Hello,

We sell telephoto lenses to bird and sports photographers. They need a tripod ring that carries the lens near its balance point, because the camera's mount suffers when the whole outfit hangs from it. We expect to sell 20,000 a year and want to make the ring for no more than 15 euros, painted and assembled.

The barrel is 65 mm in diameter, with 18 mm of its length free beside the focus ring. Keep the underside of the focus ring clear for the hand. The lens's front end is 90 mm across and must clear the tripod's plate. The ring has to go on and off with the camera attached, and must not mark the barrel.

Lens and camera weigh up to 3 kg. With a flash fitted, their centre can lie 50 mm off the lens axis. Tightened by fingers alone, the ring should hold twice the torque this gives. Eased, it should let the lens turn smoothly between level and upright, with something on top to read the barrel's index mark against.

People work in the dark and in gloves. No knock or push on the control may drop the lens, and the ring must not feel tight unless it is properly shut. Going from tight to free should take at most five turns or an equally quick action, and under 10 N to release. Nothing may come loose and get lost.

It must take the usual 1/4-20 UNC tripod screw to ISO 1222, standing up to 5.5 mm above its plate. We want it under 130 g, off-white like the lens, and fit for rain and dust.

Our plant has CNC mills and lathes, presses, a paint line and assembly benches. Around us are suppliers of extrusions, castings, forgings, mouldings, sheet metal, rubber, springs, heat treatment, plating and standard parts.

Regards

**Design reasoning**

**What the ring has to hold**

Lens and camera weigh 3 kg, or 30 N. The turning load is 3 × 9.81 × 0.05 = 1.5 N m, so the ring must hold 3 N m. Fingers put about 0.4 N m on a small knob, and a firm hand may reach 1 N m. The first figure must give enough grip; the second sets the strength.

**Getting round a lens that is wider at its end**

A closed ring cannot pass a 90 mm front end or an attached camera. Two loose halves can, but one of them can be lost. I therefore split the ring and hinge it. The lower half wraps about 175 degrees, so the barrel lifts out sideways once the upper half, the band, has swung away. The band opens almost 107 degrees before it meets a shoulder.

The ring is 16 mm wide for the 18 mm of free barrel. Its axis stands 60 mm above the sole, 15 mm more than the lens's front end needs. The tripod socket wants a boss 17 mm across, which does not fit under a 16 mm ring, and so short a sole would rock. The foot therefore runs out to 38 mm from the ring's middle, on the side away from the focus ring.

**A latch that has to catch first**

A thumbscrew across the split is the simplest clamp, but it can feel tight on a band that is not home, and undoing it frees the lens without a second action. An over-centre lever is quick, but its fixed stroke leaves no fine control between gripping and turning.

I choose a sprung bolt that points at the lens axis, with a knob on its outer end. The band ends in a tongue carrying a steel eye. As the band shuts, the tongue's 22 degree ramp lifts the bolt, whose 2.5 mm pilot then springs 1.3 mm into the eye's straight bore. With the pilot still on the tongue's back, the knob stands 2.3 mm short of its thread and spins freely. Only a band left about 10 mm or more open, which does not yet lift the bolt, lets the knob be screwed in without a catch.

Screwing in brings a cone against the eye and draws the split together. To open, the knob is unscrewed until its thread runs out, then pulled 2.7 mm. A push cannot draw the pilot out.

**Choosing the cone**

The pilot enters the 7 mm eye up to (7 - 2.5)/2 = 2.25 mm off centre, and the cone must take that up. With a 1.25 mm pitch and 30 degrees a side it draws 1.25 × tan 30 = 0.72 mm a turn, so 3.1 turns cover it. At 15 degrees it would take 6.7 turns, over the limit of five. At 45 degrees a draw of 510 N would need 510 N of thrust instead of 295 N.

At 590 N on the cone and a greased friction of 0.15, the thread takes about 0.35 N m and the cone and front guide about 0.3 N m each. That is roughly the firm hand's 1 N m. It gives 590 × cos 30 = 510 N of draw and 590 × sin 30 = 295 N of thrust. Finger torque of 0.4 N m gives about 204 N of draw. With felt at an assumed friction of 0.25, the slip torque is 2π × 0.25 × 204 × 0.0325 = 10 N m at an even pull. Friction can leave 46% of it at the hinge (e^(-0.25π)), and the felt covers 85% of the circle, so I count on 4 N m.

The thrust must not bend the tongue inward, so the felt runs on under it as far as the bolt's axis, and the barrel carries it.

**Two castings**

Milled from solid, the body alone would start as a block of about 80 × 89 × 46 mm, or 0.88 kg of aluminium, for a ring of 119 g. At 20,000 a year and 15 euros that is the wrong start, so body and band are pressure die castings in A380. Zinc casts well too, but would take the castings from about 94 g to over 200 g, past the limit of 130 g.

Both dies open along the lens axis, with 1.5 degrees of draft. The body needs slides for the latch pocket and for the hollows in neck and foot, which save weight and keep the walls even. The band needs none. Bores and sole have 0.4 mm of stock for milling. Paint gives the off-white.

At mid-width the band is 4.4 mm thick at its top and grows to about 6 mm just above the split, where it bends most. At the hinge its fork grips a bought 3 mm slotted spring pin, which turns in the body's 3.1 mm hole. In double shear, 510 N over 2 × 4.5 mm² is 57 MPa.

**Hard faces, soft faces and threads**

The cone slides under load, so the eye is hardened bearing steel and the bolt hardened stainless 420; two unlike steels resist galling. The bolt runs with 0.1 mm of play in a brass bush screwed into the body, so neither needs grinding. The spring sits inside the bush.

The knob is ABS in the lens's colour, moulded over a brass cap nut. The nut is pressed on the bolt against a shoulder, which carries the 295 N of thrust. About 2.5 turns of M12 are engaged when clamped: 295 N over half of π × 10.5 × 3.1 mm² is 6 MPa.

Steel tripod screws would wear an aluminium thread, so a stainless socket is cast into the foot. It sits 0.2 mm above the sole, which lets the casting bear on the plate.

The liners are self-adhesive felt, 0.5 mm thick and squeezed to 0.4 mm. Rubber would grip harder but would not turn smoothly.

**Putting it together**

1. Cast the body round the socket; machine and paint it.
2. Screw in the bush with locking compound and grease it.
3. Insert spring and bolt from the pocket.
4. Hold the bolt at its outer stop and press on the knob with its nut. From here the latch is captive.
5. Bond the eye into the band, grease it and stick in both liners.
6. Set the fork over the lug and press in the hinge pin.

**Check against the brief**

- Free barrel: met, 16 mm of 18. The 19 mm knob overhangs by 0.5 mm a side, more than 20 mm off the barrel.
- Focus hand: met; the foot points the other way.
- Front end over the plate: met, 15 mm clear.
- On and off with the camera attached: met; the lower half's 175 degrees are under 180.
- Balance point: the socket lies 20 mm from the ring's middle; where the outfit balances has to be measured.
- Carrying 3 kg: met; 30 N at 20 mm puts 5 MPa on the foot, 39 mm wide and 4.4 mm thick over its hollows, against a yield of 160 MPa.
- Holding 3 N m: 4 to 10 N m by calculation, to be tested. A fouled latch will hold less.
- Turns: met, about 2.5 from the usual clamped position and 4.1 from the innermost stop.
- Release force: a spring of 0.94 N/mm, squeezed 5.5 to 8.2 mm, gives 5.2 to 7.7 N of the 10 N allowed. Met by calculation, with no load on the band; a loaded band's friction has to be added.
- Pushes on the control: met; they cannot draw the pilot out.
- Knocks: on its thread the knob cannot be pulled off, but the blow it stands is to be tested; missed once it is unscrewed, since a snag that drags it outward with 5 to 8 N opens the ring. Before the ring is sold, the band needs a second catch with its own release, away from the knob; its form has to be worked out, and it costs a part and one more movement in opening.
- False tightness: missed for a band left about 10 mm or more open, where the knob can still be screwed tight. Nearer than that, it spins free until the pilot has caught. Before the ring is sold, the latch needs a sprung stop that holds the knob off its thread until the eye lies under the pilot; room for it has to be found in the pocket.
- Loose parts: every piece is captive in use; to be tested in a drop.
- Tripod screw: met, 6.7 mm deep for 5.5 mm.
- Mass: met, about 119 g as drawn. The second catch and the sprung stop, which the model doesn't have yet, have to share the 11 g that are left, to be checked once they are drawn.
- Colour and index line: met, with off-white paint and ABS and a 1 mm groove on top.
- Smooth turning, unmarked barrel, use in gloves and in dust: to be tested.
- Rain: missed. Eye and hinge pin are not stainless and rely on their blackening, the eye on grease too. That hardly stops rust, so before release the pin must become stainless and the eye be chrome-plated.
- Cost: not costed. Die casting, unground turned parts and a bought pin serve it, but quotes for parts, paint and assembly must still be set against the 15 euros.

The weakest place is the band just above the split. Were it 4.4 mm thick there too, I estimate 125 to 150 MPa at 1 N m on the knob, against a yield of 160 MPa, less than the usual margin of 1.5. It is therefore a third thicker there: in bending, 150 / 1.33² is 85 MPa, which raises the margin to 1.9 for about 3 g. The estimate still needs a test. A ring dropped on its unscrewed knob may loosen the short press fit on the bolt. Repairing the latch needs a puller.

design.py (build123d, millimetres) builds the pieces and their assembly, and ends with product, the parts list, where each made piece names the folder of its shop programs. Its other words: bodies: what moves as one, the first standing still; joins: how the copies of a body hold; joints: a tree, each at 0 in the pose drawn; after: joints that move first; holds_by: the pair that keeps a setting, or hand, or load; stops: copies that meet at the end of a range; followers: pushed along until they touch; springs: their two ends; order: each copy with the way it comes from, and how far; show: about six seconds of the product at work; comes_out: pulls right out; pushed: stays until it is moved on; carries: the load of its use; yearly: how many are made in a year; spec: the ratings, loads, sizes and flows of such a product.

FILE: design.py
from functools import cache
from math import radians, sqrt, tan

from build123d import *


# Ring. The castings' origin is on the lens axis (Y); angles run from +X toward +Z.
AXIS_HEIGHT = 60
WIDTH = 16
LENS_D, LINER_T, LINER_SQUEEZE = 65, 0.5, 0.1
BORE_R = LENS_D / 2 + LINER_T - LINER_SQUEEZE  # the ring is round when it is clamped on the barrel
BAND_R, FLARE_R, BAND_BLEND, FLARE_ANGLE = 37.3, 39.1, 10, 209  # the band thickens from its top to the split, where it bends most
ARM_R, ARM_TIP_R, ARM_CURVE = 38.7, 40.3, 41
BODY_EDGE_R, BAND_EDGE_R, BORE_EDGE_R, END_EDGE_R, ROOT_R = 2, 1.3, 1.5, 0.6, 0.5
DRAFT, CORE_DRAFT, STOCK = 1.5, 3, 0.4
SLOPE = tan(radians(DRAFT))
LINER_W = 14
UPPER_LINER, LOWER_LINER = (51, 213.5), (247, 391)
TAB_W, TAB_ANGLE = 10, 11.5  # the upper liner runs on under the tongue
INDEX_W = 0.7
CLEAR_R = 27  # outlines close inside the bore

# Neck and foot
NECK_W, NECK_BLEND_LEFT, NECK_BLEND_RIGHT = 39.5, 9, 18
HEEL_H, HEEL_SETBACK, HEEL_R = 11.5, 3.5, 12
FOOT_END, FOOT_T, FOOT_TIP_T, FOOT_TIP_R, FOOT_BLEND = 38, 8.2, 7.4, 16, 3
WALL, CORE_R = 3.2, 1
NECK_CORE_Y, NECK_CORE_T, FOOT_CORE_Y, FOOT_CORE_W, FOOT_CORE_DEPTH = 1.6, 7.2, 8.5, 30, 3.8
SOCKET_Y, SOCKET_BOSS_D = 20, 17
SOCKET_D, SOCKET_L, SOCKET_SINK, SOCKET_EDGE_R = 11, 6.5, 0.2, 0.8
KEY_W, SOCKET_KEY_D, INSERT_KEY_D = 1.5, 9.4, 13  # the grooves that key the socket and the knob's insert
TRIPOD_D, TRIPOD_PITCH = 6.35, 1.27  # 1/4-20 UNC tripod thread to ISO 1222

# Hinge. From the pin, p runs outward and q along the band.
HINGE_ANGLE, HINGE_R = 41, 37.8
KNUCKLE_R, KNUCKLE_L, KNUCKLE_ANGLE, KNUCKLE_CORNER_R = 4.2, 6, 54, 2
SHOULDER = 4.7
LUG_W, LUG_LEAN, FORK_W = 7.3, 25, 7.8
PIN_D, PIN_BORE, PIN_SINK_D, LUG_HOLE = 3, 1.8, 3.8, 3.1
OPEN_ANGLE, SQUEEZE = 106.75, 0.8  # the band's swing: out to the shoulder, and in until the split shuts
DRAWN_IN = 0.25

# Latch. From the lens axis, u runs outward along the knob and v toward the band.
# A spring shoots the lock bolt's pilot into the steel eye in the band's tongue. Only then can the knob take its
# thread; screwed in, the bolt's turning cone centres the eye, which draws the split shut.
# About two and a half turns back the knob leaves its thread, and must then be pulled outward to free the band.
# Eye, cone, both guides and the knob's thread are greased at assembly.
LATCH_ANGLE = 225
PAD_U, LIP_U, LIP_V, LIP_R = 43.5, 40, 8.8, 2.4
SPLIT_V, SPLIT_GAP, BAND_END_U = 4.3, 1.1, 39.5
BOSS_D, BOSS_U = 13.5, 50.3  # the boss ends inside the knob
POCKET_W, POCKET_U, POCKET_V, SILL_V = 12, 42, -16.5, -10
TONGUE_W, TONGUE_U, TONGUE_TIP_U, TONGUE_TIP_T, TIP_CHAMFER = 11, 41.3, 38.1, 2, 0.7
LEAD_ANGLE, HEEL_V, HOLLOW_U, DRILL_POINT = 22, 6.6, 33.8, 118
EYE_D, EYE_BORE, EYE_T, EYE_SEAT, EYE_V, GLUE_GAP = 9, 7, 2.5, 1, 1.1, 0.08
TIP_U, PILOT_D, PILOT_L, PILOT_R, CONE_ANGLE = 35.9, 2.5, 1.9, 0.5, 30
GUIDE_D, STEM_D, GUIDE_PLAY, HEAD_U, COLLAR_D, COLLAR_L = 8, 5.5, 0.1, 45.8, 6.2, 4.3
SPIGOT_D, SPIGOT_L, SPIGOT_TIGHT, CHAMFER = 4, 3, 0.03, 0.2
BUSH_D, BUSH_PITCH, THREAD_D, THREAD_PITCH = 11, 0.75, 12, 1.25  # M11 x 0.75 in the boss, M12 x 1.25 for the knob
FLANGE_D, FLANGE_T, END_WALL, RELIEF_D, RELIEF_W = 13, 1, 1.5, 10, 1.5
SPRING_D, SPRING_WIRE, SPRING_FREE = 7.6, 0.6, 12.5
ENGAGED, TAKE_UP, PULL = 3.1, 2, 2.7  # the knob's travel: out to its thread's mouth, in to its stop, and out from the mouth
DRAW = 1.1  # in until the eye is all but centred; the rest of the take-up is for the give of felt and band
CONE, LEAD = tan(radians(CONE_ANGLE)), tan(radians(LEAD_ANGLE))
CONE_U = TIP_U + PILOT_L
SEAT_U = HEAD_U + ENGAGED + PULL + COLLAR_L
BUSH_END_U = SEAT_U + END_WALL
SPRING_L = SEAT_U - HEAD_U

# Knob
KNOB_U, KNOB_L, KNOB_D, KNOB_EDGE = 47.3, 16.5, 17, 0.4
GRIP_D, GRIP_L, FLUTES, FLUTE_R, FLUTE_DEPTH = 19, 8.5, 12, 1.2, 0.7
SKIRT_BORE, KNOB_DRAFT, INSERT_D, INSERT_RIM, CUP_RELIEF_D = 14.2, 1, 14, 0.7, 12.2
THREAD_LEAD = 0.6  # the chamfers at the threads' mouths nest this far before they catch
INSERT_U, CUP_L = BUSH_END_U - ENGAGED - THREAD_LEAD, THREAD_LEAD + ENGAGED + TAKE_UP
INSERT_L = CUP_L + SPIGOT_L

UP = (Align.CENTER, Align.CENTER, Align.MIN)
DOWN = (Align.CENTER, Align.CENTER, Align.MAX)


def polar(r, angle):
    return Vector(r, 0).rotate(Axis.Z, angle)


def uv(u, v):
    return Vector(u, -v).rotate(Axis.Z, LATCH_ANGLE)


def pq(p, q):
    return Vector(HINGE_R + p, q).rotate(Axis.Z, HINGE_ANGLE)


def at(point, y=0):
    """A point of the ring's outline, in space."""
    return Vector(point.X, y, point.Y)


PIN = pq(0, 0)
LATCH = Plane((0, 0, 0), x_dir=at(uv(0, 1)), z_dir=at(uv(1, 0)))  # x is v, z is u
EYE = LATCH.offset(TONGUE_U).location * Pos(EYE_V, 0)
HINGE = Plane(at(PIN), x_dir=at(PIN), z_dir=(0, -1, 0))  # x is p, y is q
SOLE = Plane.XY.offset(-AXIS_HEIGHT)
SOCKET = Pos(0, SOCKET_Y, SOCKET_SINK - AXIS_HEIGHT)
CORNER, SILL = uv(POCKET_U, POCKET_V), uv(CLEAR_R, SILL_V)  # the pocket's end wall
TONGUE_TIP_V = EYE_V - EYE_D / 2 - (TONGUE_U - TONGUE_TIP_U) / LEAD


def nearest(shapes, *points):
    return [shapes.sort_by_distance(point)[0] for point in points]


def drafted(section, width, angle=DRAFT):
    """A section on the die's parting, drawn to both sides with draft."""
    with BuildPart(mode=Mode.PRIVATE) as part:
        extrude(section, amount=width / 2, dir=(0, 1, 0))
        draft(part.faces() - part.faces().filter_by(Axis.Y), Plane.XZ, -angle)
        mirror(about=Plane.XZ)
    return part.part


def tapered(face, height, angle, edge_r):
    """A core that rises from a level face, with draft and a rounded top."""
    with BuildPart(mode=Mode.PRIVATE) as part:
        extrude(face, amount=height, dir=(0, 0, 1))
        draft(part.faces() - part.faces().filter_by(Axis.Z), Plane.XY.offset(face.center().Z), angle)
        fillet(part.edges().group_by(Axis.Z)[-1], edge_r)
    return part.part


def end_edges(part, point):
    """The rim of a ring's end face, which the parting divides in two."""
    faces = nearest(part.faces(), at(point, -WIDTH / 4), at(point, WIDTH / 4))
    return [edge for face in faces for edge in face.edges() if abs(edge.center().Y) > 0.1]


@cache
def bore_core():
    """The bore as cast: stock, draft and rounded mouths."""
    r, y = BORE_R - STOCK, WIDTH / 2
    with BuildPart(mode=Mode.PRIVATE) as core:
        with BuildSketch() as section:
            Polygon((0, 0), (r - y * SLOPE, 0), (r, y), (r + 2, y), (r + 2, y + 1), (0, y + 1), align=None)
            fillet(nearest(section.vertices(), (r, y)), BORE_EDGE_R)
            mirror(about=Plane.XZ)
        revolve(axis=Axis.Y)
    return core.part


@cache
def pocket_core():
    # The latch pocket, drawn upward; it clears the tongue by about 0.6 all round
    mouth = uv(TONGUE_U, LIP_V + 1)
    with BuildPart(mode=Mode.PRIVATE) as core:
        with BuildSketch(Plane.XZ):
            Polygon(mouth, uv(POCKET_U, HEEL_V), CORNER, SILL, (SILL.X, 0), (mouth.X, 0), align=None)
        extrude(amount=POCKET_W / 2, both=True)
        draft(core.faces().filter_by(Axis.Y), Plane.XY.offset(CORNER.Y), -DRAFT)
        fillet(nearest(core.edges(), at(CORNER)), CORE_R)
        fillet(nearest(core.edges(), at(CORNER, -WIDTH / 2), at(CORNER, WIDTH / 2)), ROOT_R)
    return core.part


@cache
def sole_cores():
    # Hollows in the neck and round the socket, drawn downward
    cast_sole, width = SOLE.offset(-STOCK), NECK_W - 2 * WALL
    with BuildPart(mode=Mode.PRIVATE) as cores:
        with BuildSketch(cast_sole), Locations((0, NECK_CORE_Y)):
            Rectangle(width, NECK_CORE_T)
        extrude(amount=AXIS_HEIGHT / 2, taper=DRAFT)
        Cylinder(BORE_R + WALL, WIDTH, rotation=(90, 0, 0), mode=Mode.SUBTRACT)
        split(bisect_by=Plane(at(CORNER), z_dir=at((CORNER - SILL).rotate(Axis.Z, 90))).offset(WALL))
        fillet(cores.edges() - cores.edges().group_by(Axis.Z)[0], CORE_R)
        with BuildSketch(cast_sole, mode=Mode.PRIVATE) as plan:
            with Locations((0, SOCKET_Y)):
                Circle(FOOT_CORE_W / 2)
                Rectangle(FOOT_CORE_W, 2 * FOOT_CORE_W, align=(Align.CENTER, Align.MAX))
                Circle(SOCKET_BOSS_D / 2, mode=Mode.SUBTRACT)
                Rectangle(NECK_W, WALL, mode=Mode.SUBTRACT)
                Rectangle(WALL, 4 * NECK_W, mode=Mode.SUBTRACT)
            split(bisect_by=Plane.XZ.offset(-FOOT_CORE_Y), keep=Keep.BOTTOM)
            fillet(plan.vertices(), 1.5 * CORE_R)
        add([tapered(face, FOOT_CORE_DEPTH + STOCK, CORE_DRAFT, CORE_R) for face in plan.sketch.faces()])
    return cores.part


@cache
def body_blank():
    """The body as the two die halves form it."""
    half, front, sole = NECK_W / 2, -WIDTH / 2, -AXIS_HEIGHT - STOCK
    pad_foot = uv(PAD_U, (-half - uv(PAD_U, 0).X) / uv(0, 1).X)
    arm_foot = Vector(half, -sqrt(ARM_R**2 - half**2))
    arm_tip = pq(ARM_TIP_R - HINGE_R, -SHOULDER)
    crease, root = (front, HEEL_H - AXIS_HEIGHT), (-front, FOOT_T - AXIS_HEIGHT)
    with BuildPart() as body:
        # Half ring, guard lip and neck
        with BuildSketch(Plane.XZ, mode=Mode.PRIVATE) as outline:
            with BuildLine():
                Polyline(arm_tip, pq(CLEAR_R - HINGE_R, -SHOULDER), uv(CLEAR_R, SPLIT_V), uv(LIP_U, SPLIT_V), uv(LIP_U, LIP_V), uv(PAD_U, LIP_V), pad_foot, (-half, sole - 1), (half, sole - 1), arm_foot)
                RadiusArc(arm_foot, arm_tip, -ARM_CURVE)
            make_face()
            for corner, radius in ((uv(PAD_U, LIP_V), LIP_R), (pad_foot, NECK_BLEND_LEFT), (arm_foot, NECK_BLEND_RIGHT)):
                fillet(nearest(outline.vertices(), corner), radius)
        add(drafted(outline.sketch, WIDTH))
        # Foot, with its sloping heel and its blend into the neck
        with BuildSketch(SOLE.offset(-STOCK)) as plan:
            Trapezoid(NECK_W, FOOT_END, 90 - DRAFT, align=(Align.CENTER, Align.MIN))
            fillet(plan.vertices().group_by(Axis.Y)[-1], FOOT_TIP_R)
        extrude(amount=FOOT_T + FOOT_BLEND + 1)
        with BuildSketch(Plane.YZ) as side:
            Polygon((front + HEEL_SETBACK, sole), (FOOT_END + 1, sole), (FOOT_END + 1, FOOT_TIP_T - AXIS_HEIGHT), root, (-front, ARM_R), (front, ARM_R), crease, align=None)
            fillet(nearest(side.vertices(), root), FOOT_BLEND)
            fillet(nearest(side.vertices(), crease), HEEL_R)
        extrude(amount=AXIS_HEIGHT, both=True, mode=Mode.INTERSECT)
        # Rounded edges and the bore
        z = sole + FOOT_T + FOOT_BLEND + 2
        fillet(nearest(body.edges(), (-half, front, z), (half, front, z), (half, -front, z)) + body.edges().group_by(Axis.Z)[0], BODY_EDGE_R)
        add(bore_core(), mode=Mode.SUBTRACT)
        fillet(end_edges(body, pq(0, -SHOULDER)), END_EDGE_R)
        fillet(end_edges(body, uv(BORE_R + WALL, SPLIT_V)), END_EDGE_R)
        # Hinge lug
        with BuildSketch(HINGE, mode=Mode.PRIVATE) as lug:
            with BuildLine():
                knuckle = CenterArc((0, 0), KNUCKLE_R, -LUG_LEAN, 180 + LUG_LEAN)
                Polyline(knuckle @ 1, (-KNUCKLE_R, -SHOULDER - 1), (ARM_TIP_R - HINGE_R - 1, -SHOULDER - 1), knuckle @ 0)
            make_face()
        add(drafted(lug.sketch, LUG_W))
        # Knob boss
        with Locations(LATCH.offset(PAD_U - BODY_EDGE_R)):
            Cylinder(BOSS_D / 2, BOSS_U - PAD_U + BODY_EDGE_R, align=UP)
        fillet(body.edges(Select.NEW), ROOT_R)
    return body.part


def make_body():
    with BuildPart() as body:
        add(body_blank())
        add([pocket_core(), sole_cores()], mode=Mode.SUBTRACT)
        split(bisect_by=SOLE)
        Cylinder(BORE_R, WIDTH, rotation=(90, 0, 0), mode=Mode.SUBTRACT)
        with Locations(HINGE):
            Hole(LUG_HOLE / 2, WIDTH)
        # The bush's thread, and the room of the cast-in socket
        with Locations(LATCH.offset(BOSS_U)):
            Hole(BUSH_D / 2, BOSS_U - LIP_U)
        with Locations(SOCKET):
            add(socket_blank(), mode=Mode.SUBTRACT)
            Cylinder(SOCKET_D / 2, SOCKET_SINK, align=DOWN, mode=Mode.SUBTRACT)
    return body.part


@cache
def band_blank():
    """The band as the two die halves form it."""
    end_v = SPLIT_V + SPLIT_GAP
    brow, flare = uv(BAND_END_U, end_v + 2), polar(FLARE_R, FLARE_ANGLE)
    rise, corner = polar(BAND_R, KNUCKLE_ANGLE), pq(KNUCKLE_R, KNUCKLE_L)
    with BuildPart() as band:
        # Half ring, flared at the split, with the knuckle at its other end
        with BuildSketch(Plane.XZ, mode=Mode.PRIVATE) as outline:
            with BuildLine():
                Polyline(pq(-KNUCKLE_R, 0), pq(-KNUCKLE_R, SHOULDER - 1), pq(CLEAR_R - HINGE_R, SHOULDER + 3.5), uv(CLEAR_R, end_v), uv(BAND_END_U, end_v), brow, flare)
                ThreePointArc(flare, polar(BAND_R, 90), rise)
                Polyline(rise, corner, pq(KNUCKLE_R, 0))
                ThreePointArc(pq(KNUCKLE_R, 0), pq(0, -KNUCKLE_R), pq(-KNUCKLE_R, 0))
            make_face()
            fillet(nearest(outline.vertices(), corner, brow), KNUCKLE_CORNER_R)
            fillet(nearest(outline.vertices(), flare, rise), BAND_BLEND)
        add(drafted(outline.sketch, WIDTH))
        fillet(nearest(band.edges(), (0, -WIDTH / 2, BAND_R), (0, WIDTH / 2, BAND_R)), BAND_EDGE_R)
        add(bore_core(), mode=Mode.SUBTRACT)
        split(bisect_by=Plane.XZ)
        fillet(end_edges(band, uv(BORE_R + WALL, end_v)), END_EDGE_R)
        mirror(about=Plane.XZ)
        # Tongue: its lead-in lifts the bolt; its inside, lined as far as the bolt's axis, carries the cone's thrust to the barrel
        # and then falls away, so that only felt swings past the lens
        heel = uv(CLEAR_R, LIP_V), uv(BAND_R, LIP_V), uv(TONGUE_U, HEEL_V)
        tip = uv(TONGUE_TIP_U, TONGUE_TIP_V), *(uv(TONGUE_TIP_U - t, TONGUE_TIP_V - TIP_CHAMFER) for t in (TIP_CHAMFER, TONGUE_TIP_T))
        with BuildSketch(Plane.XZ, mode=Mode.PRIVATE) as tongue:
            Polygon(*heel, uv(TONGUE_U, EYE_V - EYE_D / 2), *tip, uv(BORE_R - STOCK, EYE_V), align=None)
        add(drafted(tongue.sketch, TONGUE_W) - bore_core())
        end = (tip[1] + tip[2]) / 2
        chamfer(nearest(band.edges(), at(end, -TONGUE_W / 2), at(end, TONGUE_W / 2)), TIP_CHAMFER)
        # Index line
        with BuildSketch(Plane.XZ), Locations((0, BAND_R)):
            Rectangle(INDEX_W, INDEX_W, rotation=45)
        extrude(amount=-WIDTH, mode=Mode.SUBTRACT)
    return band.part


def make_band():
    with BuildPart() as band:
        add(band_blank())
        Cylinder(BORE_R, WIDTH, rotation=(90, 0, 0), mode=Mode.SUBTRACT)
        # Fork and pin hole
        with Locations(HINGE):
            with Locations((0, SHOULDER)):
                Box(4 * KNUCKLE_R, 4 * KNUCKLE_R, FORK_W, align=(Align.CENTER, Align.MAX, Align.CENTER), mode=Mode.SUBTRACT)
            with Locations((0, 0, WIDTH / 2)):
                CounterSinkHole(PIN_D / 2, PIN_SINK_D / 2, WIDTH, 90)
        # The eye's seat, over a blind hollow that keeps bolt and grease from the lens
        with Locations(EYE):
            depth, point = TONGUE_U - HOLLOW_U, EYE_BORE / 2 / tan(radians(DRILL_POINT / 2))
            CounterBoreHole(EYE_BORE / 2, EYE_D / 2, EYE_T, depth - point)
            with Locations((0, 0, -depth)):
                Cone(0, EYE_BORE / 2, point, align=UP, mode=Mode.SUBTRACT)
    return band.part


def liner_strip(width, angle):
    with BuildPart(mode=Mode.PRIVATE) as strip:
        with BuildSketch(), Locations((BORE_R - LINER_T / 2, 0)):
            Rectangle(LINER_T, width)
        revolve(axis=-Axis.Y, revolution_arc=angle)
    return strip.part


def make_upper_liner():
    start, end = UPPER_LINER
    with BuildPart() as liner:
        add([liner_strip(LINER_W, end - start), liner_strip(TAB_W, end - start + TAB_ANGLE)])
    return liner.part


def make_lower_liner():
    start, end = LOWER_LINER
    return liner_strip(LINER_W, end - start)


def make_eye():
    # A hardened ring: its straight bore catches the pilot, and its countersink is the cone's seat
    with BuildPart() as eye:
        Cylinder((EYE_D - GLUE_GAP) / 2, EYE_T, align=DOWN)
        CounterSinkHole(EYE_BORE / 2, EYE_BORE / 2 + EYE_SEAT * CONE, EYE_T, 2 * CONE_ANGLE)
    return eye.part


def make_lock_bolt():
    # Pilot, cone and journal; a collar that centres the spring and ends the pull; a stem whose shoulder squares the knob on the knurled spigot
    pilot, head, collar = PILOT_D / 2, (GUIDE_D - GUIDE_PLAY) / 2, COLLAR_D / 2
    stem, spigot, shoulder = (STEM_D - GUIDE_PLAY) / 2, (SPIGOT_D + SPIGOT_TIGHT) / 2, INSERT_U + CUP_L
    end = shoulder + SPIGOT_L
    with BuildPart() as bolt:
        with BuildSketch(Plane.XZ.shift_origin((0, 0, -TIP_U))) as section:
            Polygon(
                (0, TIP_U), (pilot, TIP_U), (pilot, CONE_U), (head, CONE_U + (head - pilot) / CONE), (head, HEAD_U), (collar, HEAD_U), (collar, HEAD_U + COLLAR_L),
                (stem, HEAD_U + COLLAR_L), (stem, shoulder), (spigot, shoulder), (spigot, end), (0, end), align=None,
            )
            fillet(nearest(section.vertices(), (pilot, TIP_U)), PILOT_R)
            chamfer(nearest(section.vertices(), (head, HEAD_U), (spigot, end)), CHAMFER)
        revolve()
    return bolt.part


def make_bush():
    # Screwed into the boss with locking compound; it guides the bolt at both ends and houses the spring
    boss, end = BOSS_U - POCKET_U, BUSH_END_U - POCKET_U
    with BuildPart() as bush:
        Cylinder(BUSH_D / 2, boss - RELIEF_W, align=UP)
        Cylinder(RELIEF_D / 2, end, align=UP)
        with Locations((0, 0, boss)):
            Cylinder(FLANGE_D / 2, FLANGE_T, align=UP)
        with Locations((0, 0, end)):
            Cylinder(THREAD_D / 2, end - boss - FLANGE_T - RELIEF_W, align=DOWN)
        chamfer(bush.edges().sort_by(Axis.Z)[0], BUSH_PITCH / 2)
        chamfer(bush.edges().sort_by(Axis.Z)[-1], THREAD_PITCH / 2)
        with Locations(-Plane.XY):
            CounterBoreHole(STEM_D / 2, GUIDE_D / 2, SEAT_U - POCKET_U)
    return bush.part


def make_knob():
    slope, waist, seat = tan(radians(KNOB_DRAFT)), KNOB_L - GRIP_L, INSERT_U - KNOB_U
    with BuildPart() as knob:
        Cone(KNOB_D / 2 - waist * slope, KNOB_D / 2, waist, align=UP)
        with Locations((0, 0, waist)):
            Cone(GRIP_D / 2, GRIP_D / 2 - GRIP_L * slope, GRIP_L, align=UP)
        rims = knob.edges().filter_by(GeomType.CIRCLE).sort_by(Axis.Z)
        chamfer([rims[0], rims[-1]], KNOB_EDGE)
        with Locations((0, 0, waist)), PolarLocations(GRIP_D / 2 - FLUTE_DEPTH + FLUTE_R, FLUTES, 180 / FLUTES):
            Cone(FLUTE_R, FLUTE_R + GRIP_L * slope, GRIP_L, align=UP, mode=Mode.SUBTRACT)
        # The skirt covers the boss, and the grip is moulded round the insert
        Cone(SKIRT_BORE / 2 + seat * slope, SKIRT_BORE / 2, seat, align=UP, mode=Mode.SUBTRACT)
        with Locations((0, 0, seat)):
            add(insert_blank(), mode=Mode.SUBTRACT)
    return knob.part


def insert_blank():
    with BuildPart(mode=Mode.PRIVATE) as blank:
        Cylinder(INSERT_D / 2, INSERT_L, align=UP)
        with Locations((0, 0, INSERT_L - INSERT_RIM)):
            Cylinder(INSERT_D / 2, KEY_W, align=DOWN, mode=Mode.SUBTRACT)
            Cylinder(INSERT_KEY_D / 2, KEY_W, align=DOWN)
    return blank.part


def make_knob_insert():
    # A knurled and grooved cap nut, pressed onto the bolt's spigot as far as the shoulder
    with BuildPart() as insert:
        add(insert_blank())
        with Locations(-Plane.XY):
            CounterBoreHole(SPIGOT_D / 2, THREAD_D / 2, CUP_L)
        with Locations((0, 0, CUP_L)):
            Cylinder(CUP_RELIEF_D / 2, RELIEF_W, align=DOWN, mode=Mode.SUBTRACT)
    return insert.part


def socket_blank():
    with BuildPart(mode=Mode.PRIVATE) as blank:
        Cylinder(SOCKET_D / 2, SOCKET_L, align=UP)
        fillet(blank.edges().sort_by(Axis.Z)[-1], SOCKET_EDGE_R)
        with Locations((0, 0, SOCKET_L / 2)):
            Cylinder(SOCKET_D / 2, KEY_W, mode=Mode.SUBTRACT)
            Cylinder(SOCKET_KEY_D / 2, KEY_W)
    return blank.part

def make_tripod_socket():
    # Knurled and grooved outside, 1/4-20 UNC inside
    with BuildPart() as socket:
        add(socket_blank())
        Hole(TRIPOD_D / 2)
    return socket.part


def make_spring():
    # It stands on the bush's end wall and presses the bolt's head inward
    with BuildPart() as spring:
        Cylinder(SPRING_D / 2, SPRING_L, align=UP)
        Hole(SPRING_D / 2 - SPRING_WIRE)
    return spring.part

def make_hinge_pin():
    # Spring pin ISO 8752, as squeezed in the fork
    with BuildPart() as pin:
        Cylinder(PIN_D / 2, WIDTH)
        chamfer(pin.edges().filter_by(GeomType.CIRCLE), 0.25)
        Hole(PIN_BORE / 2)
        Box(PIN_D, 0.2, WIDTH, align=(Align.MIN, Align.CENTER, Align.CENTER), mode=Mode.SUBTRACT)
    return pin.part


RING = Pos(0, 0, AXIS_HEIGHT)
BAND = RING * Pos(at(PIN)) * Rot(0, -DRAWN_IN, 0) * Pos(-at(PIN))


def on_bolt(u):
    return RING * LATCH.offset(u).location


if __name__ == "__main__":
    assembly = Compound(children=[
        RING * make_body(),  # Body-1
        BAND * make_band(),  # Band-1
        RING * HINGE.location * make_hinge_pin(),  # Hinge pin-1
        BAND * Rot(0, -UPPER_LINER[0], 0) * make_upper_liner(),  # Upper liner-1
        RING * Rot(0, -LOWER_LINER[0], 0) * make_lower_liner(),  # Lower liner-1
        RING * SOCKET * make_tripod_socket(),  # Tripod socket-1
        BAND * EYE * make_eye(),  # Eye-1
        on_bolt(POCKET_U) * make_bush(),  # Bush-1
        on_bolt(TIP_U) * make_lock_bolt(),  # Lock bolt-1
        on_bolt(HEAD_U) * make_spring(),  # Spring-1
        on_bolt(KNOB_U) * make_knob(),  # Knob-1
        on_bolt(INSERT_U) * make_knob_insert(),  # Knob insert-1
    ])

OUT, IN = at(uv(1, 0)), at(uv(-1, 0))
PULLED, CAUGHT, HOME = (360 * travel / THREAD_PITCH for travel in (-ENGAGED - PULL, -ENGAGED, DRAW))
PAINT, PLASTIC = "#c4c0b9 paint", "#c4c0b9 plastic"


def thread(male, d, pitch, start, end):
    return {"male": male, "d": d, "pitch": pitch, "from": [0, 0, start], "to": [0, 0, end]}


product = {
    "name": "Hinged tripod collar for a telephoto lens",
    "yearly": 20000,
    "pieces": {
        "Body": {"folder": "body", "material": "aluminium A380", "finish": PAINT, "threads": [
            {"male": False, "d": BUSH_D, "pitch": BUSH_PITCH, "from": POCKET_U * OUT, "to": BOSS_U * OUT}]},
        "Band": {"folder": "band", "material": "aluminium A380", "finish": PAINT},
        "Upper liner": {"folder": "upper_liner", "material": "felt", "finish": "black felt"},  # both are dense and self-adhesive
        "Lower liner": {"folder": "lower_liner", "material": "felt", "finish": "black felt"},
        "Tripod socket": {"folder": "tripod_socket", "material": "stainless steel 303", "finish": "stainless steel", "threads": [thread(False, TRIPOD_D, TRIPOD_PITCH, 0, SOCKET_L)]},
        "Eye": {"folder": "eye", "material": "bearing steel 100Cr6", "finish": "blackened steel"},  # harder than the cone and unlike it, so they don't gall
        "Lock bolt": {"folder": "lock_bolt", "material": "stainless steel 420", "finish": "stainless steel"},
        "Bush": {"folder": "bush", "material": "brass C360", "finish": "brass", "threads": [
            thread(True, BUSH_D, BUSH_PITCH, 0, BOSS_U - RELIEF_W - POCKET_U),
            thread(True, THREAD_D, THREAD_PITCH, BOSS_U + FLANGE_T + RELIEF_W - POCKET_U, BUSH_END_U - POCKET_U)]},
        "Spring": {"folder": "spring", "material": "stainless steel 304", "finish": "stainless steel"},
        "Knob": {"folder": "knob", "material": "ABS", "finish": PLASTIC},
        "Knob insert": {"folder": "knob_insert", "material": "brass C360", "finish": "brass", "threads": [thread(False, THREAD_D, THREAD_PITCH, 0, CUP_L - RELIEF_W)]},
        "Hinge pin": {"bought": "slotted spring pin ISO 8752 3 x 16", "material": "spring steel", "finish": "blackened steel", "grams": 0.6},
    },
    "bodies": {
        "frame": ["Body-1"],
        "band": ["Band-1", "Upper liner-1", "Hinge pin-1", "Eye-1"],
        "knob": ["Knob-1", "Knob insert-1", "Lock bolt-1"],
    },
    "joins": [
        ["Hinge pin-1", "Band-1", "press"],
        ["Upper liner-1", "Band-1", "glue"],
        ["Lower liner-1", "Body-1", "glue"],
        ["Body-1", "Tripod socket-1", "overmould"],
        ["Eye-1", "Band-1", "glue"],  # retaining compound; the load presses the eye into its seat
        ["Bush-1", "Body-1", "glue"],  # locking compound in the thread
        ["Knob-1", "Knob insert-1", "overmould"],
        ["Knob insert-1", "Lock bolt-1", "press"],
    ],
    "joints": [
        {"name": "tighten", "type": "screw", "on": "frame", "moves": "knob", "at": on_bolt(INSERT_U).position, "axis": IN, "pitch": THREAD_PITCH, "range": [PULLED, HOME], "comes_out": True, "holds_by": ["Knob insert-1", "Bush-1"]},
        {"name": "open", "type": "hinge", "on": "frame", "moves": "band", "at": (RING * HINGE.location).position, "axis": [0, 1, 0], "range": [-SQUEEZE, OPEN_ANGLE], "after": {"tighten": PULLED}, "holds_by": "hand"},
    ],
    "stops": [
        {"joint": "tighten", "at": PULLED, "between": ["Lock bolt-1", "Bush-1"]},
        {"joint": "open", "at": -SQUEEZE, "between": ["Band-1", "Body-1"]},
        {"joint": "open", "at": OPEN_ANGLE, "between": ["Band-1", "Body-1"]},
    ],
    "followers": [{"joint": "open", "between": ["Eye-1", "Lock bolt-1"], "pushed": True}],
    "springs": [{"copy": "Spring-1", "from": ["knob", on_bolt(HEAD_U).position], "to": ["frame", on_bolt(SEAT_U).position]}],
    "order": [
        {"put": ["Tripod socket-1"]},
        {"put": ["Body-1"], "from": [0, 0, 1], "travel": 12},  # it is cast round the socket
        {"put": ["Bush-1"], "from": OUT, "travel": 15},
        {"put": ["Spring-1"], "from": IN, "travel": 25},
        {"put": ["Lock bolt-1"], "from": IN, "travel": 32},
        {"group": "knob", "steps": [{"put": ["Knob insert-1"]}, {"put": ["Knob-1"], "from": OUT, "travel": 18}]},  # moulded round it
        {"put": ["@knob"], "from": OUT, "travel": 18},  # pressed onto the bolt while an anvil holds that pulled out, then screwed in
        {"put": ["Lower liner-1"], "from": at(polar(1, sum(LOWER_LINER) / 2 - 180)), "travel": 20},
        {"group": "band", "steps": [
            {"put": ["Band-1"]},
            {"put": ["Eye-1"], "from": OUT, "travel": 8},
            {"put": ["Upper liner-1"], "from": at(polar(1, sum(UPPER_LINER) / 2 - 180)), "travel": 30}]},
        {"put": ["@band"], "path": [at(uv(-5.8, 1.3)), at(uv(-5.8, 25))]},
        {"put": ["Hinge pin-1"], "from": [0, -1, 0], "travel": 20},
    ],
    "carries": [{"on": ["Lower liner-1"], "newtons": 30}],  # 3 kg of lens and camera
    # A hand's 1 N m on the knob, greased, presses the cone on the eye with 590 N: 510 N of draw and 295 N of thrust
    "spec": {"grams": 119, "mates": [["Tripod socket-1", "1/4-20"]], "loads": [
        {"on": "Lock bolt-1", "newtons": 590, "way": at(uv(CONE, 1)).normalized(), "at": (BAND * EYE * Pos(-EYE_BORE / 2, 0, -EYE_SEAT)).position}]},
    "show": [
        {"move": {"tighten": CAUGHT}, "seconds": 1},
        {"move": {"tighten": PULLED}, "seconds": 0.4},
        {"move": {"open": 95}, "seconds": 1.4},
        {"move": {"open": 0}, "seconds": 1.4},
        {"move": {"tighten": CAUGHT}, "seconds": 0.3},
        {"move": {"tighten": HOME}, "seconds": 1.5},
    ],
}
